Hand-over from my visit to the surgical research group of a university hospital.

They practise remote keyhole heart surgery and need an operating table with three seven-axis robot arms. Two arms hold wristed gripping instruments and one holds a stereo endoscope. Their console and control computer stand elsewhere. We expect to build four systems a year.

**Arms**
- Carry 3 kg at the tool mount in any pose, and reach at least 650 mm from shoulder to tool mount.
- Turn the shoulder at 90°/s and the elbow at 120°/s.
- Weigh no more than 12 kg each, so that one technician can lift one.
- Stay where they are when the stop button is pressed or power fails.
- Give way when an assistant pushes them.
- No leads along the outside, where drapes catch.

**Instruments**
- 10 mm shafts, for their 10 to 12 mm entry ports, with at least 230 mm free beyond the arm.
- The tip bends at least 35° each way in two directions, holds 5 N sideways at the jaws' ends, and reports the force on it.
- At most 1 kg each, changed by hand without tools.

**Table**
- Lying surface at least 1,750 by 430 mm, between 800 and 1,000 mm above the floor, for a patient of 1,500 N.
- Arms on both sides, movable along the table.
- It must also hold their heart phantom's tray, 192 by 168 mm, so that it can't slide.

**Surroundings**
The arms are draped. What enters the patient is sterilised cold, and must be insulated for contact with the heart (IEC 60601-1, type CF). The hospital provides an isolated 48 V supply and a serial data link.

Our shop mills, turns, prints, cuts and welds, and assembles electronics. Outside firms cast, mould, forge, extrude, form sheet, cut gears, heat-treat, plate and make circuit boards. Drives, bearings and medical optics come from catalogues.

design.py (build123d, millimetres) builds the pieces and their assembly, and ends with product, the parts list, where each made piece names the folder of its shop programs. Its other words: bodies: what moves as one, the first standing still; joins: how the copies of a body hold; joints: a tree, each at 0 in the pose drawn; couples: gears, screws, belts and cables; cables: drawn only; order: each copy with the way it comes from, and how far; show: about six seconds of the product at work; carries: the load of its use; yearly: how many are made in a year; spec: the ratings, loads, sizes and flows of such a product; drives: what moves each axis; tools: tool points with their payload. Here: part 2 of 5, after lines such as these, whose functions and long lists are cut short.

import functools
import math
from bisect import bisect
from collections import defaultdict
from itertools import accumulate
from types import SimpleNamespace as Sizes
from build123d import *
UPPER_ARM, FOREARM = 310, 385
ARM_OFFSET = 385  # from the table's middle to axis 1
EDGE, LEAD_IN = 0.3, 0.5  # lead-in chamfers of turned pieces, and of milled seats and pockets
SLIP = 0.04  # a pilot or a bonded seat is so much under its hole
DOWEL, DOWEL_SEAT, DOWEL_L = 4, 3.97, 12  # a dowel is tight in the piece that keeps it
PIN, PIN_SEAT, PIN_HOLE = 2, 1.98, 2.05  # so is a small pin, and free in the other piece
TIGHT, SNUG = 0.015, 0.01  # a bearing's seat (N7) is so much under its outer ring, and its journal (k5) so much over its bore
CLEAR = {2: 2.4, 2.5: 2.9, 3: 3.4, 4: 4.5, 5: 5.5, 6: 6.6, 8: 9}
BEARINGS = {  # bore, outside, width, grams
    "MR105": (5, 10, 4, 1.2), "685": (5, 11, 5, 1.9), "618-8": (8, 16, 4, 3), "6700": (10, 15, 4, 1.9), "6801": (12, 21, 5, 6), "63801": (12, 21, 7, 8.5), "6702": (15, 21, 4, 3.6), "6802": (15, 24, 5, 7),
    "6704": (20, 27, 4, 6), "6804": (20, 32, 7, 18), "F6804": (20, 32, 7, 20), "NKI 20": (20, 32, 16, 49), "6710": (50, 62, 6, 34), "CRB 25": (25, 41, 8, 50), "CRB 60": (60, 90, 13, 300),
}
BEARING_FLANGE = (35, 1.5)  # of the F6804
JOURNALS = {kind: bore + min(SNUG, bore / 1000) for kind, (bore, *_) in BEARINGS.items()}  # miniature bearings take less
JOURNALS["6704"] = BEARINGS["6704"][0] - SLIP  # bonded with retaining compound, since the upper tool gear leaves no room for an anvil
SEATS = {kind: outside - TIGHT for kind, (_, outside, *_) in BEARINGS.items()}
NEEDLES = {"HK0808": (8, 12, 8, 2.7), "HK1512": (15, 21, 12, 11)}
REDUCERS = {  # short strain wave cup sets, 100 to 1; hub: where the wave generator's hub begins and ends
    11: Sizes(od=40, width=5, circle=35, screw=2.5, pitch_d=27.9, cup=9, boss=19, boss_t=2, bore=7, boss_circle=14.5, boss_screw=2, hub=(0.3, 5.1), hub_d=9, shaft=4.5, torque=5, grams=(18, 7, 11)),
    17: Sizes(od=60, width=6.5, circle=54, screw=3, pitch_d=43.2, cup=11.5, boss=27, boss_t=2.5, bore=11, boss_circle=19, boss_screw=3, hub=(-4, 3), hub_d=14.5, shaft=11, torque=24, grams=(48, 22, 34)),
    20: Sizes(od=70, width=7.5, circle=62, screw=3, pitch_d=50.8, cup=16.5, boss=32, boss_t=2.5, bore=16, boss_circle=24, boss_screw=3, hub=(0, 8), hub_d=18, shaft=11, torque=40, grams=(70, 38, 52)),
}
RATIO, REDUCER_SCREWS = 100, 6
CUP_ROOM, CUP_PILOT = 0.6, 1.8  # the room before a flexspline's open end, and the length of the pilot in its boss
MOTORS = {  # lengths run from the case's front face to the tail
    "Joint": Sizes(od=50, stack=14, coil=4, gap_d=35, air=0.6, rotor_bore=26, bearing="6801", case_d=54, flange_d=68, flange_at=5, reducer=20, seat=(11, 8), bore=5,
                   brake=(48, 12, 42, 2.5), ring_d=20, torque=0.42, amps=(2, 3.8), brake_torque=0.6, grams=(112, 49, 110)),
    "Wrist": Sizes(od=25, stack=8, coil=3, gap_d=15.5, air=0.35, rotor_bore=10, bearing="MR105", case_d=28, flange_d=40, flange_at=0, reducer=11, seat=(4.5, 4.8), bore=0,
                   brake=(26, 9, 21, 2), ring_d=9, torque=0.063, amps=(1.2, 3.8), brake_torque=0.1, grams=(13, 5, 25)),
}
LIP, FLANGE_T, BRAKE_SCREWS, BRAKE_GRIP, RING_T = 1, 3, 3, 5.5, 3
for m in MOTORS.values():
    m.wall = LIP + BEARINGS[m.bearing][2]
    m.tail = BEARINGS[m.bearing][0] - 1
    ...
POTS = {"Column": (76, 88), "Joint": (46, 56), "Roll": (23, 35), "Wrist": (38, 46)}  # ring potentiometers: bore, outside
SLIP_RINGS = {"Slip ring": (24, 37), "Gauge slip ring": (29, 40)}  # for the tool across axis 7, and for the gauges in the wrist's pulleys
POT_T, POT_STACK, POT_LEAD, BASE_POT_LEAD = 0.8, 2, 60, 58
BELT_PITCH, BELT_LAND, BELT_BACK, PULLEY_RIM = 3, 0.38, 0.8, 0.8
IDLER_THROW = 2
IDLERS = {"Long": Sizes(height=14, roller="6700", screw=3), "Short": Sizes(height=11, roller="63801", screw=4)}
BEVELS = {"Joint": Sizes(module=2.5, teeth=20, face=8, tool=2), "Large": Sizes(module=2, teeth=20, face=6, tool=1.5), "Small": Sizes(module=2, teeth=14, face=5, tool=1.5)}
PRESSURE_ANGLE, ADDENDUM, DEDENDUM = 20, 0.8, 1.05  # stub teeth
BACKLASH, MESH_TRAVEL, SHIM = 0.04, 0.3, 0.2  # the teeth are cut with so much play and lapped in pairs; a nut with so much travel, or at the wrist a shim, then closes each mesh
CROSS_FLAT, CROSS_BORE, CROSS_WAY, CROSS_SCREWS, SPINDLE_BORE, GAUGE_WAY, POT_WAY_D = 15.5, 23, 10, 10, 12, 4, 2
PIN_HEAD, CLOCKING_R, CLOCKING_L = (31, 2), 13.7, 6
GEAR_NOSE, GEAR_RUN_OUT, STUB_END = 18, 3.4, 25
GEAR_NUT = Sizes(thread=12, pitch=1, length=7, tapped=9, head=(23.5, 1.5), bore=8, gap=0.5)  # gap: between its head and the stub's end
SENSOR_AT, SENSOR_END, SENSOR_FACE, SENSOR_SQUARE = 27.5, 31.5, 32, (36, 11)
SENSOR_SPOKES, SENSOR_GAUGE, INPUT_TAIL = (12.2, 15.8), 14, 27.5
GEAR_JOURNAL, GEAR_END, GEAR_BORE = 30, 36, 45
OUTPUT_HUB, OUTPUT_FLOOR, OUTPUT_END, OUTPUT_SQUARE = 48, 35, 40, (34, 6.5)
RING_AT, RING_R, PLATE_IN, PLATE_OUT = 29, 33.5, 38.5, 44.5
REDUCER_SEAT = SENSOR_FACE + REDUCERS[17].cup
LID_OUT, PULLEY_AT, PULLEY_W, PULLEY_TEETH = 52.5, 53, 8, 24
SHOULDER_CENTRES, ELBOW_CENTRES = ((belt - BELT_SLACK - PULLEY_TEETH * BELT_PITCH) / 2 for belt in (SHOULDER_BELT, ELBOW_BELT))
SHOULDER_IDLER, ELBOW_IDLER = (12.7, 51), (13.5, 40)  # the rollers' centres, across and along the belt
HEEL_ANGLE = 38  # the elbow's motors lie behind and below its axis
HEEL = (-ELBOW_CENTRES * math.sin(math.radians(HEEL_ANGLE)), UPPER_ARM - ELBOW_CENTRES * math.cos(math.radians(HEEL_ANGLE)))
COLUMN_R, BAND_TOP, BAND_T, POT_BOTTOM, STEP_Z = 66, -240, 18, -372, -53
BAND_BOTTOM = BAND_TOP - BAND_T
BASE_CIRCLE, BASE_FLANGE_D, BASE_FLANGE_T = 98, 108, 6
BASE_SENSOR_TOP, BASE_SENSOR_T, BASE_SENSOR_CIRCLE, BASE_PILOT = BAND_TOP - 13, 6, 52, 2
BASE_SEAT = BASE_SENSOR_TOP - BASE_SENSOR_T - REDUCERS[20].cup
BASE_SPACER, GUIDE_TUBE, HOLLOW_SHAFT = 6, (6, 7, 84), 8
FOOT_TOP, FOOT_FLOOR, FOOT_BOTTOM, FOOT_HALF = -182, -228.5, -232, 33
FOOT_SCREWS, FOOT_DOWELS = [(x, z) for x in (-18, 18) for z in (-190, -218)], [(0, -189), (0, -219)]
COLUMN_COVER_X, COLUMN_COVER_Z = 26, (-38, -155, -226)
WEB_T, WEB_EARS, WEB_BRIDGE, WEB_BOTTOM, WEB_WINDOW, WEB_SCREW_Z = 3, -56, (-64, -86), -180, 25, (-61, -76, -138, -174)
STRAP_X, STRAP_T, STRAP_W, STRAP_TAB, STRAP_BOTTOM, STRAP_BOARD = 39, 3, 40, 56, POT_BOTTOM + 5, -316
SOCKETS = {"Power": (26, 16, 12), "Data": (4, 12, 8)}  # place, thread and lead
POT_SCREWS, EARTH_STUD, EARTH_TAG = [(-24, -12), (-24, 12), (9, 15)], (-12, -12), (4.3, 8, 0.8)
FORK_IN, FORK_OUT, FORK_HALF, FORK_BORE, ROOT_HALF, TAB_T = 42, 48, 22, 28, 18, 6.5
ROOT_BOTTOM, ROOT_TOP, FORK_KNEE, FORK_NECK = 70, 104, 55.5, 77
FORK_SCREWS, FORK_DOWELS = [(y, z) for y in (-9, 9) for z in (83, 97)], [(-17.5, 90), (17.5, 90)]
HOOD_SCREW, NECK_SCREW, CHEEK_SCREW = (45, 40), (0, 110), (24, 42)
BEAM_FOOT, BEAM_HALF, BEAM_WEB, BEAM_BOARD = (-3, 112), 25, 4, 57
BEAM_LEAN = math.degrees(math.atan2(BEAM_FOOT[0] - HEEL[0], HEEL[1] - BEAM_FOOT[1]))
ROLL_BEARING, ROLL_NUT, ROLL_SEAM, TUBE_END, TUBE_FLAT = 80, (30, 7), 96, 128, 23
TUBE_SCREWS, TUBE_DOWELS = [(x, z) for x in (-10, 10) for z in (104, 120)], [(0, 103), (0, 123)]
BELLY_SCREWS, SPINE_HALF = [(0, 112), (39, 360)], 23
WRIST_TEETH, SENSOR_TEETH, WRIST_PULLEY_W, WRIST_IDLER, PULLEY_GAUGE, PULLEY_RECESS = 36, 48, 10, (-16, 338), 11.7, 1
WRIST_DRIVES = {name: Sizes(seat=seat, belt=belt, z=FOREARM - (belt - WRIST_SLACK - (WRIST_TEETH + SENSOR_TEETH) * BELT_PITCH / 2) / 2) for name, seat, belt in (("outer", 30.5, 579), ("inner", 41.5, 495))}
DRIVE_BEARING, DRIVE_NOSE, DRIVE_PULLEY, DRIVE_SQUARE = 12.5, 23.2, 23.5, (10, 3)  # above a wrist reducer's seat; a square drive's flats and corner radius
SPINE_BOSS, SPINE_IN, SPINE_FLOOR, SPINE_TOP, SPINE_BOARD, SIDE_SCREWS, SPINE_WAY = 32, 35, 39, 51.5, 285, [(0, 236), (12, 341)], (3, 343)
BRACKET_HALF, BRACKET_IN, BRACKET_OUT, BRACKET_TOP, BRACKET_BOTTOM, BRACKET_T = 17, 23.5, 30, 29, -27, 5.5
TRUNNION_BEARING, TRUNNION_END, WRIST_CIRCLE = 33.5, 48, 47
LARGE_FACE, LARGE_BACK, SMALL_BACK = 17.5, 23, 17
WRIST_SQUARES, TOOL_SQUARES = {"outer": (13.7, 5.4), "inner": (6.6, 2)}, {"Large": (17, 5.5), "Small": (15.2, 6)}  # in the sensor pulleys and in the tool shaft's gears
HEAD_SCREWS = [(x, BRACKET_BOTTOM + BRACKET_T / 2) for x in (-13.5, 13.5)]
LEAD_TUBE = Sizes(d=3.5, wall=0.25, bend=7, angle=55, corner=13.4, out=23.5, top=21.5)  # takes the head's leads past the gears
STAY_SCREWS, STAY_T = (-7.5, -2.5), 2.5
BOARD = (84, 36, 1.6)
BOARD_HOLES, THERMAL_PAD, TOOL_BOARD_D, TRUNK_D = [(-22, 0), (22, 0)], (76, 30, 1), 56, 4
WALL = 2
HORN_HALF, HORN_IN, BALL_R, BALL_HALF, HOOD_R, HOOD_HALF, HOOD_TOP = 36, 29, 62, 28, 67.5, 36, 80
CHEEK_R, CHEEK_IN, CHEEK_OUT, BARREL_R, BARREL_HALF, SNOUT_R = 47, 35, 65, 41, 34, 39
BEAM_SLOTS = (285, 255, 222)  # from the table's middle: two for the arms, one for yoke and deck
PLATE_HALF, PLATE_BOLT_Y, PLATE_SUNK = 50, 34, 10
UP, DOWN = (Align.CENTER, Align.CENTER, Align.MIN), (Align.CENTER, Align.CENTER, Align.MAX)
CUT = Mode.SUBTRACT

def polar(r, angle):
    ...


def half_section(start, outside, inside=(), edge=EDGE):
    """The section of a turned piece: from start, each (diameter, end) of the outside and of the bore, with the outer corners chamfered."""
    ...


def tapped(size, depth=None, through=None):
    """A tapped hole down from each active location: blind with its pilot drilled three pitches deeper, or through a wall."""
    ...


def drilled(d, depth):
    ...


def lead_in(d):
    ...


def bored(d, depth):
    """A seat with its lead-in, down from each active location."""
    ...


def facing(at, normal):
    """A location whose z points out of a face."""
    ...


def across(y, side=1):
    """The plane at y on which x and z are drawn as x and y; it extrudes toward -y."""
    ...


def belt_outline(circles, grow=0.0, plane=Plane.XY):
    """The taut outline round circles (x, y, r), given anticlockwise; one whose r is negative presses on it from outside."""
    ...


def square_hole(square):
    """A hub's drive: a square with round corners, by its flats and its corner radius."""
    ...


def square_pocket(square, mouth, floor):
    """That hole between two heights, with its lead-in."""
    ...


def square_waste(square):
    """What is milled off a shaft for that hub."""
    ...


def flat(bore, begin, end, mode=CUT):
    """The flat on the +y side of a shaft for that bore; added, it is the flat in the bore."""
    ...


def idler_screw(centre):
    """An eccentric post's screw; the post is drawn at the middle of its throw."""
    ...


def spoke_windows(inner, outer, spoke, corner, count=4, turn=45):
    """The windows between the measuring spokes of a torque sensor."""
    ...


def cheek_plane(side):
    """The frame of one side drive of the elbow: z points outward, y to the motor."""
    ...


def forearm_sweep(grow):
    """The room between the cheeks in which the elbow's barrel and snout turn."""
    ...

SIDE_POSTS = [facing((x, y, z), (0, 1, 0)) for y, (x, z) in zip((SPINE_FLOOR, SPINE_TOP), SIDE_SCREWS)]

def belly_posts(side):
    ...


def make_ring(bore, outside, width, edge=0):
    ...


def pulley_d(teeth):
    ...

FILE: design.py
# ================================================================ Motor units
def make_motor_case(kind):
    m = MOTORS[kind]
    r, seat, end = REDUCERS[m.reducer], BEARINGS[m.bearing][1], m.brake_at - FLANGE_T
    outside = [(m.case_d - SLIP, m.flange_at)] * bool(m.flange_at) + [(m.flange_d - SLIP, m.flange_at + FLANGE_T), (m.case_d - SLIP, end)]
    with BuildPart() as case:
        revolve(half_section(0, outside, [(seat - 2.5, LIP), (SEATS[m.bearing], m.wall), (m.od - 1.5, m.stack_at), (m.od + SLIP, end)]), axis=Axis.Z)
        if not m.flange_at:  # a rim stands on the circular spline, and keeps the face off the flexspline
            revolve(half_section(-CUP_ROOM, [(m.flange_d - SLIP - 2 * EDGE, 0)], [(r.pitch_d + 1.6, 0)], 0), axis=Axis.Z)
        with Locations((0, 0, m.flange_at + FLANGE_T)):
            with PolarLocations(r.circle / 2, REDUCER_SCREWS, 30):
                drilled(CLEAR[r.screw], FLANGE_T + CUP_ROOM * (not m.flange_at))
        with Locations(facing((m.case_d / 2, 0, m.lid_at - 1 - m.coil / 2), (1, 0, 0))):
            drilled(m.coil, 3)  # phase leads
    return case.part


def make_motor_lid(kind):
    m = MOTORS[kind]
    seat, (_, _, circle, screw) = BEARINGS[m.bearing][1], m.brake
    with BuildPart() as lid:
        revolve(half_section(0, [(m.od, m.wall - FLANGE_T), (m.case_d - 0.2, m.wall)], [(SEATS[m.bearing], m.wall - LIP), (seat - 2.5, m.wall)]), axis=Axis.Z)
        with Locations((0, 0, m.wall)):
            with PolarLocations(circle / 2, BRAKE_SCREWS, 30):
                tapped(screw, through=m.wall)
    return lid.part


def make_motor_shaft(kind, bore):
    m = MOTORS[kind]
    journal, (seat, length), end = JOURNALS[m.bearing], m.seat, m.ring_at + RING_T
    shoulder = BEARINGS[m.bearing][0] + 1.5
    with BuildPart() as shaft:
        revolve(half_section(-0.5 - length, [(seat - SLIP, -0.5), (journal, m.wall), (shoulder, m.stack_at - 2), (m.rotor_bore + 1.5, m.stack_at - 1), (m.rotor_bore - SLIP, m.stack_at + m.stack + 1),
                                             (shoulder, m.lid_at), (journal, m.brake_at + 0.3), (m.tail - SLIP, end)], [(bore, end)]), axis=Axis.Z)
        flat(seat, -0.5 - length, -0.5)
        flat(m.tail, m.brake_at + 0.3, end)
    return shaft.part


def grooves(teeth):
    """The grooves of a pulley for round belt teeth."""
    with BuildSketch() as sketch:
        with PolarLocations(pulley_d(teeth) / 2 + 0.7, teeth):
            SlotOverall(3.9, 2)
    return sketch.sketch


def make_pulley(teeth, width, bore):
    with BuildPart() as pulley:
        revolve(half_section(0, [(pulley_d(teeth) + 3, PULLEY_RIM), (pulley_d(teeth), width)], [(bore, width)], 0.2), axis=Axis.Z)
        extrude(Pos(Z=width) * grooves(teeth), amount=PULLEY_RIM - width, mode=CUT)
    return pulley.part


PULLEY_SCREW = facing((0, pulley_d(PULLEY_TEETH) / 2, (PULLEY_W + PULLEY_RIM) / 2), (0, 1, 0))


def make_motor_pulley():
    with BuildPart() as pulley:
        add(make_pulley(PULLEY_TEETH, PULLEY_W, MOTORS["Joint"].seat[0]))
        with Locations(PULLEY_SCREW):
            tapped(3, through=7)
    return pulley.part


def idler_shoulder(kind):
    return IDLERS[kind].height - BEARINGS[IDLERS[kind].roller][2] - 0.2


def tommy_hole(kind):
    return facing((0, BEARINGS[IDLERS[kind].roller][0] / 2 + 0.75, idler_shoulder(kind) / 2), (0, 1, 0))


def make_idler_post(kind):
    """Carries a belt's roller; it is turned about its screw with a tommy bar, and clamped."""
    i = IDLERS[kind]
    with BuildPart() as post:
        revolve(half_section(0, [(BEARINGS[i.roller][0] + 1.5, idler_shoulder(kind)), (JOURNALS[i.roller], i.height)]), axis=Axis.Z)
        with Locations((0, -IDLER_THROW, i.height)):
            drilled(CLEAR[i.screw], i.height)
        with Locations(tommy_hole(kind)):
            drilled(2, 4)
    return post.part


# ================================================================ Differential of shoulder and elbow
def flank(kind):
    """One flank of a mitre gear's gap on its outer cone, root to tip: (angle round the axis from the gap's middle, angle from the axis), a spherical involute."""
    g, pitch = BEVELS[kind], math.pi / 4
    cone, base = g.module * g.teeth / math.sqrt(2), math.asin(math.sin(pitch) * math.cos(math.radians(PRESSURE_ANGLE)))

    def unrolled(angle):
        arc = math.acos(min(math.cos(angle) / math.cos(base), 1))
        return arc / math.sin(base) - math.atan(math.tan(arc) / math.sin(base))
    half, tip = math.pi / (2 * g.teeth) + BACKLASH / (2 * g.module * g.teeth), pitch + ADDENDUM * g.module / cone
    angles = [pitch - DEDENDUM * g.module / cone, *(base + (tip + 0.004 - base) * k / 4 for k in range(5))]
    return [(half + unrolled(a) - unrolled(pitch), a) for a in angles]


def cone_corners(kind):
    """Radius and height of the teeth's corners, from the apex: inner tip, outer tip, outer root and inner root."""
    g = BEVELS[kind]
    r, inner = g.module * g.teeth / 2, 1 - g.face * math.sqrt(2) / (g.module * g.teeth)
    up, down = ADDENDUM * g.module / math.sqrt(2), (DEDENDUM + 0.08) * g.module / math.sqrt(2)
    return ((r + up) * inner, (r - up) * inner), (r + up, r - up), (r - down, r + down), ((r - down) * inner, (r + down) * inner)


def tooth_gaps(kind, run_out=0.3):
    """All gaps of a straight bevel gear whose apex is the origin; each is a ruled solid that points to it."""
    g = BEVELS[kind]
    cone, slant = g.module * g.teeth / math.sqrt(2), Vector(1, 0, 1).normalized()

    def section(distance):
        rays = [[Vector(math.sin(a) * math.cos(t), side * math.sin(a) * math.sin(t), math.cos(a)) for t, a in flank(kind)] for side in (1, -1)]
        left, right = ([p * (distance / p.dot(slant)) for p in row] for row in rays)
        return Wire([Edge.make_spline(left[1:]), Edge.make_spline(right[1:]), *Wire.make_polygon([right[1], right[0], left[0], left[1]], close=False).edges(),
                     *Wire.make_polygon([left[-1], (left[-1] + right[-1]) / 2 + Vector(0.5, 0, -0.5), right[-1]], close=False).edges()])
    gap = Solid.make_loft([section(cone - g.face - run_out), section(cone + 0.4)], ruled=True)
    return [Rot(Z=360 * k / g.teeth) * gap for k in range(g.teeth)]


def joint_gear(back):
    """The teeth of a differential's gear round its bearing's seat; back is the section behind them, from their root to that seat."""
    (_, outer_tip, outer_root, _), seat = cone_corners("Joint"), SEATS["6804"] / 2
    with BuildPart() as gear:
        with BuildSketch(Plane.XZ):
            Polygon((seat, GEAR_NOSE + 1), (seat + 1, GEAR_NOSE), (GEAR_NOSE * outer_tip[0] / outer_tip[1], GEAR_NOSE), outer_tip, outer_root, *back, align=None)
        revolve(axis=Axis.Z)
        add(tooth_gaps("Joint", GEAR_RUN_OUT), mode=CUT)
    return gear.part


def make_bevel_gear():
    """A side gear: its thrust, 430 N at the most, bears on its bearing's flange. It has a square pocket for the torque sensor, and a hub for the fork's bearing."""
    root, seat, hub = cone_corners("Joint")[2][0], SEATS["6804"] / 2, JOURNALS["6710"] / 2
    recess, floor = BEARING_FLANGE[0] / 2 + 0.2, STUB_END - BEARING_FLANGE[1]
    with BuildPart() as gear:
        add(joint_gear([(root, RING_AT), (hub + 1.3, RING_AT), (hub + 1.3, GEAR_JOURNAL), (hub, GEAR_JOURNAL), (hub, GEAR_END - EDGE), (hub - EDGE, GEAR_END),
                        (GEAR_BORE / 2, GEAR_END), (GEAR_BORE / 2, SENSOR_END), (recess, SENSOR_END), (recess, floor), (seat + EDGE, floor), (seat, floor - EDGE)]))
        square_pocket(SENSOR_SQUARE, SENSOR_END, SENSOR_AT)
    return gear.part


def make_output_gear():
    """Both meshes push it the same way, with up to 3.9 kN: it runs on needles. Its square pocket drives the next link."""
    root, seat, hub, shoulder = cone_corners("Joint")[2], SEATS["NKI 20"] / 2, OUTPUT_HUB / 2, GEAR_NOSE + BEARINGS["NKI 20"][2]
    with BuildPart() as gear:
        add(joint_gear([(root[0], RING_AT), (hub, RING_AT + hub - root[0]), (hub, OUTPUT_END - EDGE), (hub - EDGE, OUTPUT_END), (seat - 1.5, OUTPUT_END), (seat - 1.5, shoulder), (seat, shoulder)]))
        square_pocket(OUTPUT_SQUARE, OUTPUT_END, OUTPUT_FLOOR)
    return gear.part


def output_drive():
    """The square that drives in an output gear's pocket."""
    return square_hole((OUTPUT_SQUARE[0] - SLIP, OUTPUT_SQUARE[1]))


def make_gear_nut():
    """Screwed into a hollow stub, it bears on the inner ring and draws a gear into mesh until the play is gone; thread locker keeps it there."""
    n = GEAR_NUT
    with BuildPart() as nut:
        revolve(half_section(-n.length, [(n.thread, -1.5), (n.thread - 1.5, 0), n.head], [(n.bore, n.head[1])]), axis=Axis.Z)
        with Locations((0, 0, n.head[1])):
            lead_in(n.bore)
            with PolarLocations((n.thread + n.head[0]) / 4 - 0.5, 2):
                drilled(2, n.head[1])  # for a pin spanner
    return nut.part


def nut_threads(seat):
    """The bore of a piece that has a gear nut at each end, whose heads lie at -seat and seat."""
    n = GEAR_NUT
    return [(n.thread, n.gap + n.tapped - seat), (n.thread - n.pitch, seat - n.gap - n.tapped), (n.thread, seat - n.gap)]


def make_torque_sensor():
    """A square frame in the gear, four measuring spokes that nothing touches, and a hub with a land and a pilot for the flexspline and the input shaft's second bearing."""
    r, (flats, corner) = REDUCERS[17], SENSOR_SQUARE
    face, bearing_end = SENSOR_FACE - SENSOR_AT, INPUT_TAIL + BEARINGS["MR105"][2] - SENSOR_AT
    with BuildPart() as sensor:
        extrude(square_hole((flats - SLIP, corner)), amount=SENSOR_END - SENSOR_AT)
        extrude(spoke_windows(*SENSOR_SPOKES, 4, 1.6), amount=SENSOR_END - SENSOR_AT, mode=CUT)
        revolve(half_section(1, [(2 * SENSOR_SPOKES[0] - 0.4, face)], edge=0), axis=Axis.Z)
        revolve(half_section(1, [(r.bore - SLIP / 2, face + CUP_PILOT)]), axis=Axis.Z)
        with Locations(facing((0, 0, 0), (0, 0, -1))):
            bored(SEATS["MR105"], bearing_end)
            drilled(BEARINGS["MR105"][1] - 1.5, face + CUP_PILOT)
        with Locations((0, 0, face)):
            with PolarLocations(r.boss_circle / 2, REDUCER_SCREWS):
                tapped(r.boss_screw, through=face)
    return sensor.part


def make_reducer_lid():
    r, (_, seat, width, _) = REDUCERS[17], BEARINGS["6801"]
    top = LID_OUT - REDUCER_SEAT
    with BuildPart() as lid:
        revolve(half_section(top - LIP - width, [(seat + 4, r.width - 1.5), (r.od + 3, top)], [(SEATS["6801"], top - LIP), (seat - 2.5, top)]), axis=Axis.Z)
        with BuildSketch(Plane.XY.offset(r.width)):  # centres on the circular spline
            Circle(r.od / 2 + SLIP / 2)
            Circle(seat / 2 + 2, mode=CUT)
        extrude(amount=-2, mode=CUT)
        with BuildSketch(Plane.XY.offset(r.width)):  # clears the flexspline
            Circle(r.pitch_d / 2 + 1.4)
            Circle(seat / 2 + 2, mode=CUT)
        extrude(amount=CUP_ROOM, mode=CUT)
        with Locations((0, 0, top)):
            with PolarLocations(r.circle / 2, REDUCER_SCREWS, 30):
                drilled(CLEAR[r.screw], top - r.width)
    return lid.part


def make_input_shaft():
    """It runs in the lid and, with its tail, in the torque sensor's hub; the wave generator lies between."""
    r, m = REDUCERS[17], MOTORS["Joint"]
    end, tail, journal = PULLEY_AT + PULLEY_W - REDUCER_SEAT, INPUT_TAIL - REDUCER_SEAT, INPUT_TAIL + BEARINGS["MR105"][2] - REDUCER_SEAT
    with BuildPart() as shaft:
        revolve(half_section(tail + 0.5, [(JOURNALS["MR105"], journal + 0.5), (6.5, r.hub[0]), (r.shaft - SLIP, r.hub[1]), (JOURNALS["6801"], LID_OUT - LIP - REDUCER_SEAT), (14, end - PULLEY_W), (m.seat[0] - SLIP, end)]), axis=Axis.Z)
        flat(r.shaft, *r.hub)
        flat(m.seat[0], end - PULLEY_W, end)
    return shaft.part


CROSS_SEATS = [facing((side * CROSS_FLAT, 0, z), (side, 0, 0)) for side in (1, -1) for z in (-CROSS_SCREWS, CROSS_SCREWS)]
CROSS_CLOCKING, PIN_CLOCKING = facing((0, CROSS_FLAT, CLOCKING_R), (0, 1, 0)), facing((0, CLOCKING_R, -CROSS_FLAT - PIN_HEAD[1]), (0, 0, -1))


def make_cross():
    """The carrier: stubs for the side gears along z, and a bore along y in which the output's pin is clocked and bonded."""
    stub, end, shoulder = JOURNALS["F6804"], STUB_END - GEAR_NUT.gap, GEAR_NOSE - MESH_TRAVEL
    with BuildPart() as cross:
        revolve(half_section(-end, [(stub, -shoulder), (CROSS_BORE, -16), (38, 16), (CROSS_BORE, shoulder), (stub, end)], nut_threads(STUB_END)), axis=Axis.Z)
        Box(2 * CROSS_FLAT, 2 * CROSS_FLAT, 2 * STUB_END, mode=Mode.INTERSECT)
        with Locations(facing((0, CROSS_FLAT, 0), (0, 1, 0))):
            bored(CROSS_BORE, 2 * CROSS_FLAT)
        Cylinder(CROSS_WAY / 2, 40, rotation=(0, 90, 0), mode=CUT)
        with Locations(*CROSS_SEATS):
            tapped(3, through=12)
        with Locations(CROSS_CLOCKING):
            drilled(PIN_SEAT, CLOCKING_L - PIN_HEAD[1])
    return cross.part


def pin_middle():
    """What shoulder pin and elbow spindle share: the head, the seat in the cross and the journal on which the needles' inner ring is bonded."""
    return [(PIN_HEAD[0], -CROSS_FLAT), (CROSS_BORE - SLIP, GEAR_NOSE), (BEARINGS["NKI 20"][0] - SLIP, OUTPUT_FLOOR)]


FORK_BEARING = FORK_OUT - BEARINGS["6804"][2]


def make_shoulder_pin():
    """Its bearings lie in the planes of the fork's legs, so that these aren't bent."""
    stub, end = JOURNALS["6804"], FORK_OUT - GEAR_NUT.gap
    with BuildPart() as pin:
        revolve(half_section(-end, [(stub, MESH_TRAVEL - FORK_BEARING), (CROSS_BORE - 1, -CROSS_FLAT - PIN_HEAD[1]), *pin_middle(), (BEARINGS["6804"][0] - 0.4, FORK_BEARING - 1), (stub, end)], nut_threads(FORK_OUT)), axis=Axis.Z)
        Cylinder(CROSS_WAY / 2, 40, rotation=(0, 90, 0), mode=CUT)
        Cylinder(GAUGE_WAY / 2, 40, rotation=(90, 0, 0), mode=CUT)
        with Locations(PIN_CLOCKING):
            drilled(PIN_HOLE, PIN_HEAD[1])
    return pin.part


SPINDLE_END = ROLL_BEARING + 15


def make_elbow_spindle():
    """Its nut draws roll tube and output gear into mesh."""
    stub, _, width, _ = BEARINGS["6804"]
    with BuildPart() as spindle:
        revolve(half_section(-CROSS_FLAT - PIN_HEAD[1], [*pin_middle(), (stub - 0.4, ROLL_BEARING - 1), (stub + SNUG, ROLL_BEARING + width - 1), (stub - 1.6, ROLL_BEARING + width + 1), (stub, SPINDLE_END)],
                             [(SPINDLE_BORE, SPINDLE_END)]), axis=Axis.Z)  # M20 x 1 at the end
        Cylinder(GAUGE_WAY / 2, 40, rotation=(90, 0, 0), mode=CUT)
        with Locations(PIN_CLOCKING):
            drilled(PIN_HOLE, PIN_HEAD[1])
    return spindle.part


def make_ring_nut(thread, outside, height):
    with BuildPart() as nut:
        revolve(half_section(0, [(thread + 3.5, 0.6), (outside, height)], [(thread, height)]), axis=Axis.Z)
        with Locations((0, 0, height)):
            with PolarLocations((thread + outside) / 4 + 0.2, 2):
                drilled(2, 3)  # for a pin spanner
    return nut.part


def make_spindle_nut():
    return make_ring_nut(20, *ROLL_NUT)


POT_WAY = facing(polar(RING_R, POT_LEAD) + Vector(0, 0, GEAR_END + 1.3), polar(1, POT_LEAD))
LEAD_NOTCH, LEAD_NOTCHES = 6, [polar(MOTORS["Joint"].case_d / 2 + 1.5, angle) for angle in (60, 120)]


def side_plate(outline, centres):
    """A fork's side: bearing ring, potentiometer step and reducer seat round the joint's axis, and a motor's seat at centres."""
    r, m = REDUCERS[17], MOTORS["Joint"]
    with BuildPart() as plate:
        extrude(Pos(Z=PLATE_IN) * outline, amount=PLATE_OUT - PLATE_IN)
        with Locations((0, 0, RING_AT)):
            Cylinder(RING_R, PLATE_IN - RING_AT, align=UP)
        with Locations(facing((0, 0, RING_AT), (0, 0, -1))):
            bored(SEATS["6710"], GEAR_END - RING_AT)
            drilled(58, GEAR_END + POT_STACK - RING_AT)
            drilled(GEAR_BORE, PLATE_OUT - RING_AT)
        with Locations((0, 0, PLATE_OUT)):
            bored(r.od + SLIP, PLATE_OUT - REDUCER_SEAT)
        with Locations((0, 0, REDUCER_SEAT)):
            with PolarLocations(r.circle / 2, REDUCER_SCREWS, 30):
                tapped(r.screw, through=REDUCER_SEAT - GEAR_END)
        with Locations((0, centres, PLATE_OUT)):
            bored(m.case_d, PLATE_OUT - PLATE_IN)
            with Locations(*LEAD_NOTCHES):
                drilled(LEAD_NOTCH, PLATE_OUT - PLATE_IN)  # the phase leads pass as the motor goes in
        with Locations(POT_WAY):
            drilled(POT_WAY_D, 5)
    return plate.part


def make_column_plate():
    thick = PLATE_OUT - PLATE_IN
    with BuildSketch() as outline:
        with BuildLine():
            legs = Polyline((RING_R, 0), (RING_R, -FOOT_BOTTOM - 0.5), (-RING_R, -FOOT_BOTTOM - 0.5), (-RING_R, 0))
            ThreePointArc(legs @ 1, (0, -RING_R), legs @ 0)
        make_face()
        with Locations((0, 160)):
            RectangleRounded(38, 36, 8, mode=CUT)
    with BuildPart() as plate:
        add(side_plate(outline.sketch, SHOULDER_CENTRES))
        with Locations((0, SHOULDER_CENTRES, PLATE_OUT)):
            with PolarLocations(REDUCERS[20].circle / 2, 3, 30):
                tapped(3, through=thick)
        with Locations(*[(x, -z, PLATE_OUT) for x, z in FOOT_SCREWS]):
            drilled(CLEAR[4], thick)
        with Locations(*[(x, -z, PLATE_OUT) for x, z in FOOT_DOWELS]):
            drilled(DOWEL, thick)
        with Locations(*[(x, -z, PLATE_OUT) for x in (-COLUMN_COVER_X, COLUMN_COVER_X) for z in COLUMN_COVER_Z], (*idler_screw(SHOULDER_IDLER), PLATE_OUT)):
            tapped(3, through=thick)
        with Locations(*[facing((side * RING_R, -z, WEB_SCREW_Y), (side, 0, 0)) for side in (1, -1) for z in WEB_SCREW_Z]):
            tapped(3, 7)
    return plate.part


WEB_SCREW_Y = (PLATE_IN + PLATE_OUT) / 2
WEB_SCREWS = [(side * WEB_SCREW_Y, z) for side in (1, -1) for z in WEB_SCREW_Z]


def make_column_web():
    """One on each side ties the column's plates into a box. It dips under the shoulder's ball, and the leads pass its window."""
    half = PLATE_OUT - 0.2
    with BuildPart() as web:
        with BuildSketch() as outline:
            with BuildLine():
                Polyline((0, WEB_BRIDGE[0]), (BALL_HALF + 2, WEB_BRIDGE[0]), (PLATE_IN - 2, WEB_EARS), (half, WEB_EARS), (half, WEB_BOTTOM), (WEB_WINDOW, WEB_BOTTOM), (WEB_WINDOW, WEB_BRIDGE[1]), (0, WEB_BRIDGE[1]))
                mirror(about=Plane.YZ)
            make_face()
            fillet([v for v in outline.vertices() if abs(v.X) > 1 and abs(v.Y - WEB_BRIDGE[1]) < 0.01], 10)
            with Locations(*WEB_SCREWS):
                Circle(CLEAR[3] / 2, mode=CUT)
        extrude(amount=WEB_T)
    return web.part


def make_cheek_plate():
    thick = PLATE_OUT - PLATE_IN
    with BuildPart() as plate:
        add(side_plate(belt_outline([(0, 0, RING_R), (0, ELBOW_CENTRES, 35)]), ELBOW_CENTRES))
        with Locations((0, ELBOW_CENTRES, PLATE_OUT)):
            with PolarLocations(REDUCERS[20].circle / 2, REDUCER_SCREWS, 30):
                drilled(CLEAR[3], thick)
        with Locations(*[(side * x, y, PLATE_OUT) for side in (1, -1) for x, y in (CHEEK_SCREW, idler_screw(ELBOW_IDLER))]):
            tapped(3, through=thick)
    return plate.part


# ================================================================ Base and axis 1
PLATE_BOLTS = [(ARM_OFFSET - slot, y) for slot in BEAM_SLOTS[:2] for y in (-PLATE_BOLT_Y, PLATE_BOLT_Y)]


def make_mounting_plate():
    """Its round end is the bright band, with the clamp ring screwed on from above and the housing from below; its tongue is bolted under the table's beam."""
    _, seat, width, _ = BEARINGS["CRB 60"]
    with BuildPart() as plate:
        with BuildSketch() as plan:
            Circle(COLUMN_R)
            Rectangle(ARM_OFFSET - BEAM_SLOTS[1] + 12, 2 * PLATE_HALF, align=(Align.MIN, Align.CENTER))
            fillet([v for v in plan.vertices() if abs(v.Y) > 1], 10)
            Circle(seat / 2 - 5, mode=CUT)
        extrude(amount=BAND_T)
        with Locations((0, 0, BAND_T)):
            bored(SEATS["CRB 60"], width)
            with PolarLocations(BASE_CIRCLE / 2, 6, 30):
                tapped(4, through=BAND_T)
            with PolarLocations(BASE_POT_LEAD, 1, POT_LEAD):
                drilled(3, BAND_T)
        with Locations(*[facing((x, y, 0), (0, 0, -1)) for x, y in PLATE_BOLTS]):
            drilled(CLEAR[8], BAND_T)
            drilled(15, PLATE_SUNK)
    return plate.part


def make_base_clamp_ring():
    with BuildPart() as ring:
        revolve(half_section(0, [(BASE_FLANGE_D, FLANGE_T)], [(POTS["Column"][0] + 2, FLANGE_T)], 0), axis=Axis.Z)
        with PolarLocations(BASE_CIRCLE / 2, 6, 30):
            Hole(CLEAR[4] / 2)
    return ring.part


def make_base_housing():
    r, seat = REDUCERS[20], BASE_SEAT - BAND_BOTTOM
    with BuildPart() as housing:
        revolve(half_section(seat - 3, [(r.od + 6, -BASE_FLANGE_T), (BASE_FLANGE_D, 0), (BEARINGS["CRB 60"][1] - 10 - SLIP, 3)], [(r.od + SLIP, seat), (r.pitch_d + 2.2, seat + 6), (r.od + 1, 3)]), axis=Axis.Z)
        with PolarLocations(BASE_CIRCLE / 2, 6, 30):
            drilled(CLEAR[4], BASE_FLANGE_T)
        with PolarLocations(BASE_CIRCLE / 2, 2):
            tapped(4, through=BASE_FLANGE_T)
        with Locations((0, 0, seat + 6)):
            with PolarLocations(r.circle / 2, REDUCER_SCREWS, 30):
                tapped(r.screw, through=6)
    return housing.part


def make_base_spacer():
    r = REDUCERS[20]
    with BuildPart() as spacer:
        revolve(half_section(-2, [(r.od + 4, BASE_SPACER)], [(r.od + SLIP, 0), (MOTORS["Joint"].case_d, BASE_SPACER)]), axis=Axis.Z)
        with PolarLocations(r.circle / 2, REDUCER_SCREWS, 30):
            Hole(CLEAR[r.screw] / 2)
    return spacer.part


def make_base_torque_sensor():
    """One pilot centres it in the column's bearing, and the other centres the flexspline."""
    r, top = REDUCERS[20], BASE_SENSOR_T + BASE_PILOT
    with BuildPart() as sensor:
        revolve(half_section(-CUP_PILOT, [(r.bore - SLIP / 2, 0), (67, BASE_SENSOR_T), (BEARINGS["CRB 60"][0] - SLIP / 2, top)], [(GUIDE_TUBE[1] + SLIP, BASE_SENSOR_T), (46, top)]), axis=Axis.Z)
        extrude(spoke_windows(16.2, 22.5, 5, 2.6), amount=BASE_SENSOR_T, mode=CUT)
        with Locations((0, 0, BASE_SENSOR_T)):
            with PolarLocations(r.boss_circle / 2, REDUCER_SCREWS):
                tapped(r.boss_screw, through=BASE_SENSOR_T)
        with Locations((0, 0, top)):
            with PolarLocations(BASE_SENSOR_CIRCLE / 2, 6):
                tapped(3, through=top)
    return sensor.part


def make_guide_tube():  # keeps the harness off the motor's shaft
    with BuildPart() as tube:
        add(make_ring(*GUIDE_TUBE))
        fillet(tube.edges().filter_by(GeomType.CIRCLE), 0.2)  # so that the ends don't chafe the leads
    return tube.part


COLUMN_BOARD_PLANE = Location(Plane(origin=(FOOT_HALF, 0, (FOOT_TOP + FOOT_BOTTOM) / 2), x_dir=(0, 1, 0), z_dir=(1, 0, 0)))


def make_column_foot():
    spigot = BEARINGS["CRB 60"][0]
    with BuildPart() as foot:
        revolve(half_section(BASE_SENSOR_TOP + BASE_PILOT, [(spigot + SNUG, BAND_TOP), (spigot + 8, FOOT_BOTTOM)], [(44, FOOT_BOTTOM)]), axis=Axis.Z)
        revolve(half_section(BAND_TOP + FLANGE_T + POT_STACK, [(POTS["Column"][1] + 1, FOOT_BOTTOM)], [(44, FOOT_BOTTOM)], 0), axis=Axis.Z)
        with BuildSketch(Plane.XY.offset(FOOT_BOTTOM)):
            RectangleRounded(2 * FOOT_HALF, 2 * PLATE_IN, 6)
            Circle(22, mode=CUT)
        extrude(amount=FOOT_TOP - FOOT_BOTTOM)
        with BuildSketch(Plane.XY.offset(FOOT_FLOOR)):
            RectangleRounded(2 * FOOT_HALF - 7, 2 * PLATE_IN - 12, 9)
        extrude(amount=FOOT_TOP - FOOT_FLOOR, mode=CUT)
        with Locations((0, 0, FOOT_FLOOR)):
            with PolarLocations(BASE_SENSOR_CIRCLE / 2, 6):
                drilled(CLEAR[3], FOOT_FLOOR - BASE_SENSOR_TOP)
        with Locations(*[facing((x, side * PLATE_IN, z), (0, side, 0)) for side in (1, -1) for x, z in FOOT_SCREWS]):
            tapped(4, through=6)
        with Locations(*[facing((x, side * PLATE_IN, z), (0, side, 0)) for side in (1, -1) for x, z in FOOT_DOWELS]):
            drilled(DOWEL_SEAT, 6)
        with Locations(*[COLUMN_BOARD_PLANE * Pos(*hole) for hole in BOARD_HOLES]):
            tapped(2.5, through=8)
    return foot.part


STRAP_PLANE = Location(Plane(origin=(STRAP_X + STRAP_T, 0, STRAP_BOARD), x_dir=(0, 0, 1), z_dir=(1, 0, 0)))


def make_base_strap():  # carries the first board, the sockets and the pot
    top, out = BAND_BOTTOM - BASE_FLANGE_T, STRAP_X + STRAP_T
    with BuildPart() as strap:
        with BuildSketch(Plane.XZ) as section:
            with BuildLine():
                Polyline((0, STRAP_BOTTOM), (out, STRAP_BOTTOM), (out, top - STRAP_T), (STRAP_TAB, top - STRAP_T), (STRAP_TAB, top), (STRAP_X, top), (STRAP_X, STRAP_BOTTOM + STRAP_T), (0, STRAP_BOTTOM + STRAP_T))
                mirror(about=Plane.YZ)
            make_face()
            bends = lambda x, z: [v for v in section.vertices() if abs(abs(v.X) - x) < 0.01 and abs(v.Y - z) < 0.01]
            fillet(bends(out, STRAP_BOTTOM) + bends(STRAP_X, top), 2 * STRAP_T)
            fillet(bends(STRAP_X, STRAP_BOTTOM + STRAP_T) + bends(out, top - STRAP_T), STRAP_T)
        extrude(amount=STRAP_W / 2, both=True)
        with Locations(*[(side * BASE_CIRCLE / 2, 0, top) for side in (1, -1)]):
            drilled(CLEAR[4], STRAP_T)
        with Locations((0, 0, STRAP_BOTTOM + STRAP_T)):
            with Locations(*POT_SCREWS):
                tapped(3, through=STRAP_T)
            with Locations(EARTH_STUD):
                tapped(4, through=STRAP_T)
            for x, thread, _ in SOCKETS.values():
                with Locations((x, 0)):
                    drilled(thread + 0.25, STRAP_T)
        with Locations(*[STRAP_PLANE * Pos(*hole) for hole in BOARD_HOLES]):
            tapped(2.5, through=STRAP_T)
    return strap.part

# ================================================================ Upper arm
def fork_arm():
    """A leg on axis 3 that bends over the shoulder's horns to the frame's root."""
    clear, tab = HOOD_R + 0.5, ROOT_HALF + TAB_T
    over = lambda x: (x, math.sqrt(clear ** 2 - x ** 2))
    with BuildPart() as arm:
        with BuildSketch(Plane.XZ) as side:
            Polygon((FORK_IN, 0), (FORK_OUT, 0), (FORK_OUT, FORK_KNEE), (tab, FORK_NECK), (tab, ROOT_TOP), (ROOT_HALF, ROOT_TOP), (ROOT_HALF, over(ROOT_HALF)[1] + 1.5), (FORK_IN, over(FORK_IN)[1] + 1.5), align=None)
            fillet([v for v in side.vertices() if abs(v.Y - FORK_NECK) < 0.01 or (v.X == FORK_IN and v.Y > 1)], 5.5)
        extrude(amount=FORK_HALF, both=True)
        with Locations(facing((FORK_OUT, 0, 0), (1, 0, 0))):
            Cylinder(FORK_HALF, FORK_OUT - FORK_IN, align=DOWN)
        with Locations(*[facing((tab, y, z), (1, 0, 0)) for y, z in FORK_SCREWS]):
            drilled(CLEAR[5], TAB_T)
        with Locations(*[facing((tab, y, z), (1, 0, 0)) for y, z in FORK_DOWELS]):
            drilled(DOWEL, TAB_T)
        with Locations(*[facing((HOOD_SCREW[0], side * FORK_HALF, HOOD_SCREW[1]), (0, side, 0)) for side in (1, -1)]):
            tapped(3, 7)
    return arm.part


def fork_seat():
    """Open outward: the pin's nut holds the leg in, through the bearing."""
    with Locations(facing((FORK_OUT, 0, 0), (1, 0, 0))):
        bored(SEATS["6804"], FORK_OUT - FORK_BEARING)
        drilled(FORK_BORE, FORK_OUT)


def make_fork_arm_front():
    with BuildPart() as arm:
        add(fork_arm())
        with Locations(facing((FORK_IN, 0, 0), (-1, 0, 0))):
            Cylinder(FORK_HALF, FORK_IN - OUTPUT_END, align=UP)
        extrude(Plane.YZ.offset(OUTPUT_END) * output_drive(), amount=OUTPUT_FLOOR + 0.2 - OUTPUT_END)
        fork_seat()
    return arm.part


def make_fork_arm_rear():
    with BuildPart() as arm:
        add(fork_arm())
        with Locations(facing((FORK_IN, 0, 0), (-1, 0, 0))):
            Cylinder(FORK_HALF, FORK_IN - OUTPUT_END, align=UP)
            Cylinder(FORK_BORE / 2 + 2, FORK_IN - RING_AT, align=UP)  # closes the guard's arch
        fork_seat()
    return arm.part


def beam_plane(side):
    """The floor of the frame's pocket on one side: x runs up the beam."""
    way = polar(1, 90 + BEAM_LEAN)
    return Location(Plane(origin=(BEAM_FOOT[0] + BEAM_BOARD * way.X, side * BEAM_WEB / 2, BEAM_FOOT[1] + BEAM_BOARD * way.Y), x_dir=(way.X, 0, way.Y), z_dir=(0, side, 0)))


def make_upper_arm_frame():
    """A root between the fork's arms, a pocketed beam, and a barrel that holds the elbow's two motors and both cheek plates."""
    corner, sideways, foot = REDUCERS[20].circle / 2, polar(BEAM_HALF, BEAM_LEAN), Vector(BEAM_FOOT) + polar(10, 90 + BEAM_LEAN)
    corners = [Vector(HEEL) + polar(corner, 270 - HEEL_ANGLE + 60 * k) for k in range(6)]
    with BuildPart() as frame:
        with BuildSketch(Plane.XZ) as side:
            Polygon(Vector(-ROOT_HALF, ROOT_BOTTOM), Vector(ROOT_HALF, ROOT_BOTTOM), Vector(ROOT_HALF, ROOT_TOP + 4), foot + sideways, Vector(HEEL) + sideways, Vector(HEEL) - sideways, foot - sideways, Vector(-ROOT_HALF, ROOT_TOP + 4), align=None)
            add(belt_outline([(p.X, p.Y, 4) for p in corners]))
            offset(amount=8.5)
            offset(amount=-8.5)  # rounds the inside corners
            with Locations((0, (ROOT_BOTTOM + ROOT_TOP) / 2 + 1)):
                RectangleRounded(14, 26, 5.5, mode=CUT)
        extrude(amount=FORK_HALF, both=True)
        extrude(belt_outline([(p.X, p.Y, 4) for p in corners], plane=Plane.XZ), amount=PLATE_IN, both=True)
        with BuildSketch(Plane.XZ):
            with Locations(HEEL):
                Circle(MOTORS["Joint"].case_d / 2)
                with PolarLocations(corner, 1, 240 - HEEL_ANGLE):
                    Rectangle(20, 14)  # the motors' leads leave at the back
        extrude(amount=PLATE_IN, both=True, mode=CUT)
        for side in (1, -1):
            with Locations(facing((HEEL[0], side * PLATE_IN, HEEL[1]), (0, side, 0))):
                lead_in(MOTORS["Joint"].case_d)
            with BuildSketch(beam_plane(side)):
                RectangleRounded(BOARD[0] + 7, 2 * BEAM_HALF - 9, 6.5)
            extrude(amount=FORK_HALF, mode=CUT)
            with Locations(*[facing((p.X, side * PLATE_IN, p.Y), (0, side, 0)) for p in corners]):
                tapped(3, 8)
            with Locations(facing((NECK_SCREW[0], side * FORK_HALF, NECK_SCREW[1]), (0, side, 0))):
                tapped(3, 7)
            with Locations(*[facing((side * ROOT_HALF, y, z), (side, 0, 0)) for y, z in FORK_SCREWS]):
                tapped(5, through=ROOT_HALF - 4)
            with Locations(*[facing((side * ROOT_HALF, y, z), (side, 0, 0)) for y, z in FORK_DOWELS]):
                drilled(DOWEL_SEAT, ROOT_HALF - 4)
        with Locations(beam_plane(1)):
            with Locations(*BOARD_HOLES):
                tapped(2.5, through=BEAM_WEB)
        with Locations(facing((0, 0, ROOT_BOTTOM), (0, 0, -1))):
            drilled(CROSS_WAY, 12)
    return frame.part


def make_elbow_throat():
    """Closes the heel toward the barrel, where the shells must pass over the cheek plates."""
    with BuildPart() as throat:
        add(forearm_sweep(WALL))
        add(forearm_sweep(0), mode=CUT)
        extrude(belt_outline([(0, UPPER_ARM, BARREL_R - 1), (*HEEL, 36)], -0.4, Plane.XZ), amount=CHEEK_IN - 0.2, both=True, mode=Mode.INTERSECT)
        with Locations(cheek_plane(1)):
            with Locations((0, BARREL_R + WALL, 0)):
                Box(6, ELBOW_CENTRES - REDUCERS[20].circle / 2 - 4 - BARREL_R - WALL, 60, align=(Align.CENTER, Align.MIN, Align.CENTER))
        with Locations((-16, CHEEK_IN, UPPER_ARM - 46)):
            Box(22, 10, 26, mode=CUT)  # the harness's notch
    return throat.part


# ================================================================ Forearm
ROLL_POT = ROLL_BEARING + BEARINGS["6804"][2] + ROLL_NUT[1]


def make_roll_tube():
    seat, width = SEATS["6804"], BEARINGS["6804"][2]
    with BuildPart() as tube:
        revolve(half_section(OUTPUT_FLOOR + 0.2, [(GEAR_BORE - 1, OUTPUT_END), (GEAR_BORE, OUTPUT_END + 4), (36, ROLL_BEARING - 4), (GEAR_BORE, ROLL_SEAM + 2), (58, TUBE_END)],
                             [(28, ROLL_BEARING), (seat, ROLL_BEARING + width), (POTS["Roll"][1] - 1.2, ROLL_POT + POT_STACK - POT_T), (POTS["Roll"][1] + SLIP, TUBE_END)]), axis=Axis.Z)
        with BuildSketch(Plane.XY.offset(OUTPUT_END)):
            Circle(GEAR_BORE)
            add(output_drive(), mode=CUT)
        extrude(amount=-5, mode=CUT)
        Box(2 * TUBE_FLAT, 2 * TUBE_FLAT, 2 * TUBE_END, mode=Mode.INTERSECT)
        with Locations(*[facing((x, TUBE_FLAT, z), (0, 1, 0)) for x, z in TUBE_SCREWS]):
            tapped(4, through=14)
        with Locations(*[facing((x, TUBE_FLAT, z), (0, 1, 0)) for x, z in TUBE_DOWELS]):
            drilled(DOWEL_SEAT, 8)
        with Locations(belly_posts(1)[0], belly_posts(-1)[0]):
            tapped(3, through=8)
    return tube.part


def make_forearm_frame():
    """A foot on the roll tube, a block with the seats of the two wrist drives, a ribbed spine and the ring for the wrist's bearing."""
    r, outer, inner = REDUCERS[11], *WRIST_DRIVES.values()
    _, ring_seat, ring_w, _ = BEARINGS["CRB 25"]
    block_end, ring_top, (_, drive_seat, drive_w, _) = inner.z + 24, TRUNNION_BEARING + ring_w, BEARINGS["6801"]

    def slab(begin, end, high, corner, half=SPINE_HALF):
        with BuildSketch(across(high)) as plan:
            with Locations((0, (begin + end) / 2)):
                RectangleRounded(2 * half, end - begin, corner)
        return plan.sketch
    with BuildPart() as frame:
        with BuildSketch(across(TUBE_FLAT + 6)):
            Polygon((-15, ROLL_SEAM + 2), (15, ROLL_SEAM + 2), (SPINE_HALF, TUBE_END), (SPINE_HALF, outer.z), (-SPINE_HALF, outer.z), (-SPINE_HALF, TUBE_END), align=None)
        extrude(amount=6)
        for begin, end, low, high, corner in ((TUBE_END, block_end, TUBE_FLAT, outer.seat + 12, 8), (inner.z - 21, block_end, TUBE_FLAT, inner.seat + 12, 8),
                                              (inner.z, FOREARM - 36, SPINE_IN, SPINE_TOP, 1), (inner.z, FOREARM + 10, SPINE_IN, ring_top, 1)):
            extrude(slab(begin, end, high, corner), amount=high - low)
        with Locations(facing((0, ring_top, FOREARM), (0, 1, 0))):
            Cylinder(26, ring_top - SPINE_IN, align=DOWN)
            Cylinder(POTS["Wrist"][1] / 2 - 1, ring_top - SPINE_BOSS, align=DOWN)
            bored(SEATS["CRB 25"], ring_w)
            drilled(ring_seat - 4, ring_top - SPINE_BOSS)
            with PolarLocations(WRIST_CIRCLE / 2, 4, 45):
                tapped(2.5, through=ring_top - SPINE_IN)
        Box(2 * SPINE_HALF, 200, 3 * FOREARM, mode=Mode.INTERSECT)
        extrude(slab(block_end, SPINE_BOARD + BOARD[0] / 2 + 3, SPINE_TOP, 6.5, SPINE_HALF - 3), amount=SPINE_TOP - SPINE_FLOOR, mode=CUT)
        for drive in (outer, inner):
            with Locations(facing((0, drive.seat + DRIVE_NOSE, drive.z), (0, 1, 0))):
                Cylinder(drive_seat / 2 + 1.5, 12, align=DOWN)
                drilled(drive_seat - 2, 2)
            with Locations(drive_plane(drive)):
                Cylinder(r.od / 2 + SLIP / 2, 30, align=UP, mode=CUT)
                drilled(r.pitch_d + 2.1, r.cup + 1)
                drilled(SEATS["6801"], DRIVE_BEARING + 2 * drive_w)
                with Locations((0, 0, -r.cup - 1)):
                    lead_in(SEATS["6801"])
                with Locations((0, 0, drive.seat - TUBE_FLAT)):
                    lead_in(r.od + SLIP)
                with PolarLocations(r.circle / 2, REDUCER_SCREWS, 30):
                    tapped(r.screw, through=12)
        with Locations(*[facing((x, TUBE_FLAT + 6, z), (0, 1, 0)) for x, z in TUBE_SCREWS]):
            drilled(CLEAR[4], 6)
        with Locations(*[facing((x, TUBE_FLAT + 6, z), (0, 1, 0)) for x, z in TUBE_DOWELS]):
            drilled(DOWEL, 6)
        with Locations(SIDE_POSTS[0]):
            tapped(3, through=SPINE_FLOOR - SPINE_IN)
        for size, seat in SPINE_SEATS.items():
            with Locations(seat):
                tapped(size, through=SPINE_TOP - SPINE_IN)
        with Locations(belly_posts(1)[1], belly_posts(-1)[1]):
            tapped(3, 7)
        with Locations(SPINE_PLANE):
            with Locations(*BOARD_HOLES):
                tapped(2.5, through=SPINE_FLOOR - SPINE_IN)
        with Locations(*SPINE_WAYS):
            drilled(SPINDLE_BORE, SPINE_FLOOR - SPINE_IN)  # leads to the board
        with Locations(facing((SPINE_WAY[0], SPINE_TOP, SPINE_WAY[1]), (0, 1, 0))):
            drilled(GAUGE_WAY, SPINE_TOP - SPINE_IN)
    return frame.part


WRIST_IDLER_SEAT = Pos(WRIST_IDLER[0], SPINE_TOP, WRIST_IDLER[1]) * Rot(X=-90)
SPINE_SEATS = {3: SIDE_POSTS[1], IDLERS["Short"].screw: WRIST_IDLER_SEAT * Pos(0, -IDLER_THROW)}
SPINE_WAYS = [facing((x, SPINE_FLOOR, SIDE_SCREWS[0][1]), (0, 1, 0)) for x in (-12, 12)]
SPINE_PLANE = Location(Plane(origin=(0, SPINE_FLOOR, SPINE_BOARD), x_dir=(0, 0, 1), z_dir=(0, 1, 0)))


def drive_plane(drive):
    """The seat of a wrist reducer in the forearm: z points to its motor."""
    return Location(Plane(origin=(0, drive.seat, drive.z), x_dir=(1, 0, 0), z_dir=(0, -1, 0)))


def make_wrist_drive_shaft():
    r, journal, end = REDUCERS[11], BEARINGS["6801"][0], DRIVE_PULLEY + WRIST_PULLEY_W
    with BuildPart() as shaft:
        revolve(half_section(r.cup - CUP_PILOT, [(r.bore - SLIP / 2, r.cup), (r.boss, r.cup + FLANGE_T), (journal + 1.5, DRIVE_BEARING), (journal + SNUG, end)], [(5, end)]), axis=Axis.Z)
        extrude(Pos(Z=DRIVE_PULLEY) * square_waste(DRIVE_SQUARE), amount=WRIST_PULLEY_W, mode=CUT)
        with Locations(facing((0, 0, r.cup), (0, 0, -1))):
            with PolarLocations(r.boss_circle / 2, REDUCER_SCREWS):
                tapped(r.boss_screw, through=DRIVE_BEARING - r.cup)
    return shaft.part


def wrist_pulley(teeth, square, mouth):
    with BuildPart() as pulley:
        add(make_pulley(teeth, WRIST_PULLEY_W, square[0] - 1))
        square_pocket(square, mouth, -1)
    return pulley.part


def make_wrist_drive_pulley():
    return wrist_pulley(WRIST_TEETH, DRIVE_SQUARE, WRIST_PULLEY_W)


def make_sensor_pulley(square):
    """A pulley whose four spokes measure the torque on one side of the wrist's differential; gauges and slip ring lie in its recess."""
    with BuildPart() as pulley:
        add(wrist_pulley(SENSOR_TEETH, square, WRIST_PULLEY_W - PULLEY_RECESS))
        with Locations((0, 0, WRIST_PULLEY_W)):
            drilled(SLIP_RINGS["Gauge slip ring"][1] + SLIP, PULLEY_RECESS)
        extrude(spoke_windows(9.8, 13.6, 2.5, 1.6), amount=WRIST_PULLEY_W, mode=CUT)
    return pulley.part


def make_outer_sensor_pulley():
    return make_sensor_pulley(WRIST_SQUARES["outer"])


def make_inner_sensor_pulley():
    return make_sensor_pulley(WRIST_SQUARES["inner"])


CLAMP_AT = TRUNNION_BEARING + BEARINGS["CRB 25"][2]
GAUGE_RING_AT = WRIST_DRIVES["outer"].seat + DRIVE_PULLEY + PULLEY_RECESS - POT_STACK


def make_wrist_clamp_ring():
    """Holds the wrist's bearing in the frame, and reaches over the trunnion's nut to carry the gauges' slip ring."""
    (bore, outside), top = SLIP_RINGS["Gauge slip ring"], GAUGE_RING_AT - CLAMP_AT
    with BuildPart() as ring:
        revolve(half_section(0, [(54, 2), (outside, top)], [(37, top - 1.5), (bore, top)]), axis=Axis.Z)
        with PolarLocations(WRIST_CIRCLE / 2, 4, 45):
            Hole(CLEAR[2.5] / 2)
    return ring.part


# ================================================================ Wrist: two gear shafts, one in the other, mesh with two gears on the hollow tool shaft
STAY_SEATS = [facing((BRACKET_HALF, y, BRACKET_BOTTOM + BRACKET_T / 2), (1, 0, 0)) for y in STAY_SCREWS]


def make_wrist_bracket():
    """The carrier, with its trunnion along z and the tool's axis along -y."""
    journal, _, width, _ = BEARINGS["CRB 25"]
    top_seat, low_seat, gear_seat, needle_seat = BEARINGS["6704"][1], BEARINGS["6702"][1], BEARINGS["6802"], NEEDLES["HK1512"]
    with BuildPart() as bracket:
        with Locations((0, -BRACKET_TOP, -BRACKET_HALF)):
            Box(2 * BRACKET_HALF, BRACKET_TOP - BRACKET_BOTTOM, BRACKET_HALF + BRACKET_OUT, align=(Align.CENTER, Align.MIN, Align.MIN))
        with Locations((0, -BRACKET_IN, BRACKET_IN)):
            Box(60, BRACKET_IN - BRACKET_BOTTOM - BRACKET_T, 60, align=(Align.CENTER, Align.MIN, Align.MAX), mode=CUT)
        revolve(half_section(BRACKET_OUT - 1, [(journal + 4.5, TRUNNION_BEARING), (journal + SNUG, TRUNNION_BEARING + width - 1), (journal - 1.6, TRUNNION_BEARING + width + 1), (journal, TRUNNION_END)]), axis=Axis.Z)  # M25 x 1 at the end
        with Locations((0, 0, TRUNNION_END)):
            drilled(needle_seat[1] - 2, TRUNNION_END - BRACKET_IN)
            bored(needle_seat[1] - 2 * TIGHT, needle_seat[2])
        with Locations(facing((0, 0, BRACKET_IN), (0, 0, -1))):
            bored(SEATS["6802"], gear_seat[2])
        with Locations(facing((0, -BRACKET_TOP, 0), (0, -1, 0))):
            bored(SEATS["6704"], 4)
            drilled(top_seat - 2.5, 8)
            drilled(low_seat - 2.5, BRACKET_TOP - BRACKET_BOTTOM)
        with Locations(facing((0, -BRACKET_BOTTOM - BRACKET_T, 0), (0, -1, 0))):
            bored(SEATS["6702"], BRACKET_T - 1.5)
        with Locations(*[Rot(X=90) * seat for seat in STAY_SEATS]):
            tapped(2, 4.5)
        with Locations(*[facing((x, -z, -BRACKET_HALF), (0, 0, -1)) for x, z in HEAD_SCREWS]):
            tapped(3, 7)
    return bracket.part


def make_trunnion_nut():
    return make_ring_nut(25, 34, 6)


def wrist_gear(kind, front, back, bore):
    """A bevel gear's teeth between the points of its front and its back, which run outward and inward from the bore."""
    inner_tip, outer_tip, outer_root, inner_root = cone_corners(kind)
    with BuildPart() as gear:
        with BuildSketch(Plane.XZ):
            Polygon(*front, inner_root, inner_tip, outer_tip, outer_root, *back, *bore, align=None)
        revolve(axis=Axis.Z)
        add(tooth_gaps(kind), mode=CUT)
    return gear.part


def gear_shaft(name, kind, face, back, shoulder, journal, bore):
    """A bevel gear in one piece with its shaft, which ends in the square for a sensor pulley."""
    inner_root, outer_root, begin = cone_corners(kind)[3], cone_corners(kind)[2], WRIST_DRIVES[name].seat + DRIVE_PULLEY
    front = [(bore[0][0] / 2, face)] + [(inner_root[0] - (face - inner_root[1]), face)] * (face > inner_root[1] + 0.1)
    with BuildPart() as shaft:
        add(wrist_gear(kind, front, [(outer_root[0], back)], [(bore[0][0] / 2, back)]))
        revolve(half_section(face, [shoulder, (journal, pulley_face(name))], bore), axis=Axis.Z)
        extrude(Pos(Z=begin) * square_waste(WRIST_SQUARES[name]), amount=WRIST_PULLEY_W, mode=CUT)
    return shaft.part


def pulley_face(name):
    return WRIST_DRIVES[name].seat + DRIVE_PULLEY + WRIST_PULLEY_W


def make_outer_gear_shaft():
    journal, front, needles, end = BEARINGS["6802"][0], BEARINGS["618-8"], NEEDLES["HK0808"], pulley_face("outer")
    return gear_shaft("outer", "Large", LARGE_FACE, LARGE_BACK, (journal + 2.5, BRACKET_IN - SHIM), JOURNALS["6802"], [(SEATS["618-8"], LARGE_FACE + front[2]), (11, end - needles[2]), (needles[1] - TIGHT, end)])


def make_inner_gear_shaft():
    journal, face, bore = BEARINGS["618-8"][0], cone_corners("Small")[3][1], LEAD_TUBE.d + 0.5
    with BuildPart() as shaft:
        add(gear_shaft("inner", "Small", face, SMALL_BACK, (journal + 2, LARGE_FACE - SHIM), JOURNALS["618-8"], [(bore, pulley_face("inner"))]))
        with Locations((0, 0, face)):
            Cone(TUBE_MOUTH / 2, 1, TUBE_MOUTH / 2 - 1, align=UP, mode=CUT)  # room for the lead tube's bend
    return shaft.part


TUBE_MOUTH = 13


def lead_tube_corners():
    """The tube's way in the head's frame: in through the inner gear shaft, past the tool's shaft, and up outside the upper gear."""
    t, way = LEAD_TUBE, polar(1, LEAD_TUBE.angle - 90)
    first = Vector(0, t.corner)
    second = first + way * (math.sqrt(t.out ** 2 - first.cross(way).length ** 2) - first.dot(way))
    return [Vector(0, pulley_face("inner") + 0.5), first, second, second + Vector(0, 0, t.top)]


def lead_tube_way():
    start, first, second, top = lead_tube_corners()
    with BuildLine() as way:
        FilletPolyline(start, first, (first + second) / 2, radius=LEAD_TUBE.bend)
        FilletPolyline((first + second) / 2, second, top, radius=LEAD_TUBE.bend)
    return way.wire()


def make_lead_tube():
    with BuildPart() as tube:
        with BuildSketch(Plane(origin=lead_tube_corners()[0], z_dir=(0, -1, 0))):
            Circle(LEAD_TUBE.d / 2)
            Circle(LEAD_TUBE.d / 2 - LEAD_TUBE.wall, mode=CUT)
        sweep(path=lead_tube_way())  # both ends are polished round, so that they don't chafe the leads
    return tube.part


def make_lead_tube_stay():
    """Stands on the bracket's side; the tube's upright end is bonded in its cradle."""
    leg, back, top = lead_tube_corners()[2], STAY_SCREWS[0] - 2.5, LEAD_TUBE.bend + 4.5
    with BuildPart() as stay:
        with BuildSketch(Plane.YZ.offset(BRACKET_HALF)):
            Polygon((back, BRACKET_BOTTOM), (0, BRACKET_BOTTOM), (0, -18), (leg.Y - 1, -8), (leg.Y - 1, top), (back, top), align=None)
        extrude(amount=STAY_T)
        with BuildSketch(Plane.XY.offset(top)):
            Polygon((BRACKET_HALF, back), (leg.X - 1, back + 1), (leg.X + 1.4, leg.Y - 3), (leg.X + 1.4, leg.Y), (BRACKET_HALF, leg.Y), align=None)
            with Locations(leg):
                Circle(LEAD_TUBE.d / 2 + SLIP, mode=CUT)
        extrude(amount=-4)
        with Locations(*STAY_SEATS):
            Cylinder(CLEAR[2] / 2, STAY_T, align=UP, mode=CUT)
    return stay.part


def hollow_gear(kind, front, back):
    bore = TOOL_SQUARES[kind][0] / 2 - 0.5
    with BuildPart() as gear:
        add(wrist_gear(kind, [(bore, front[0]), *front[1:]], back, [(bore, back[-1][1])]))
        square_pocket(TOOL_SQUARES[kind], front[0], BRACKET_IN)
    return gear.part


def make_upper_tool_gear():
    inner_root, outer_root = cone_corners("Large")[3], cone_corners("Large")[2]
    return hollow_gear("Large", [LARGE_FACE, (inner_root[0] - (LARGE_FACE - inner_root[1]), LARGE_FACE)], [(outer_root[0], LARGE_BACK), (11, LARGE_BACK), (11, BRACKET_IN - 0.3)])
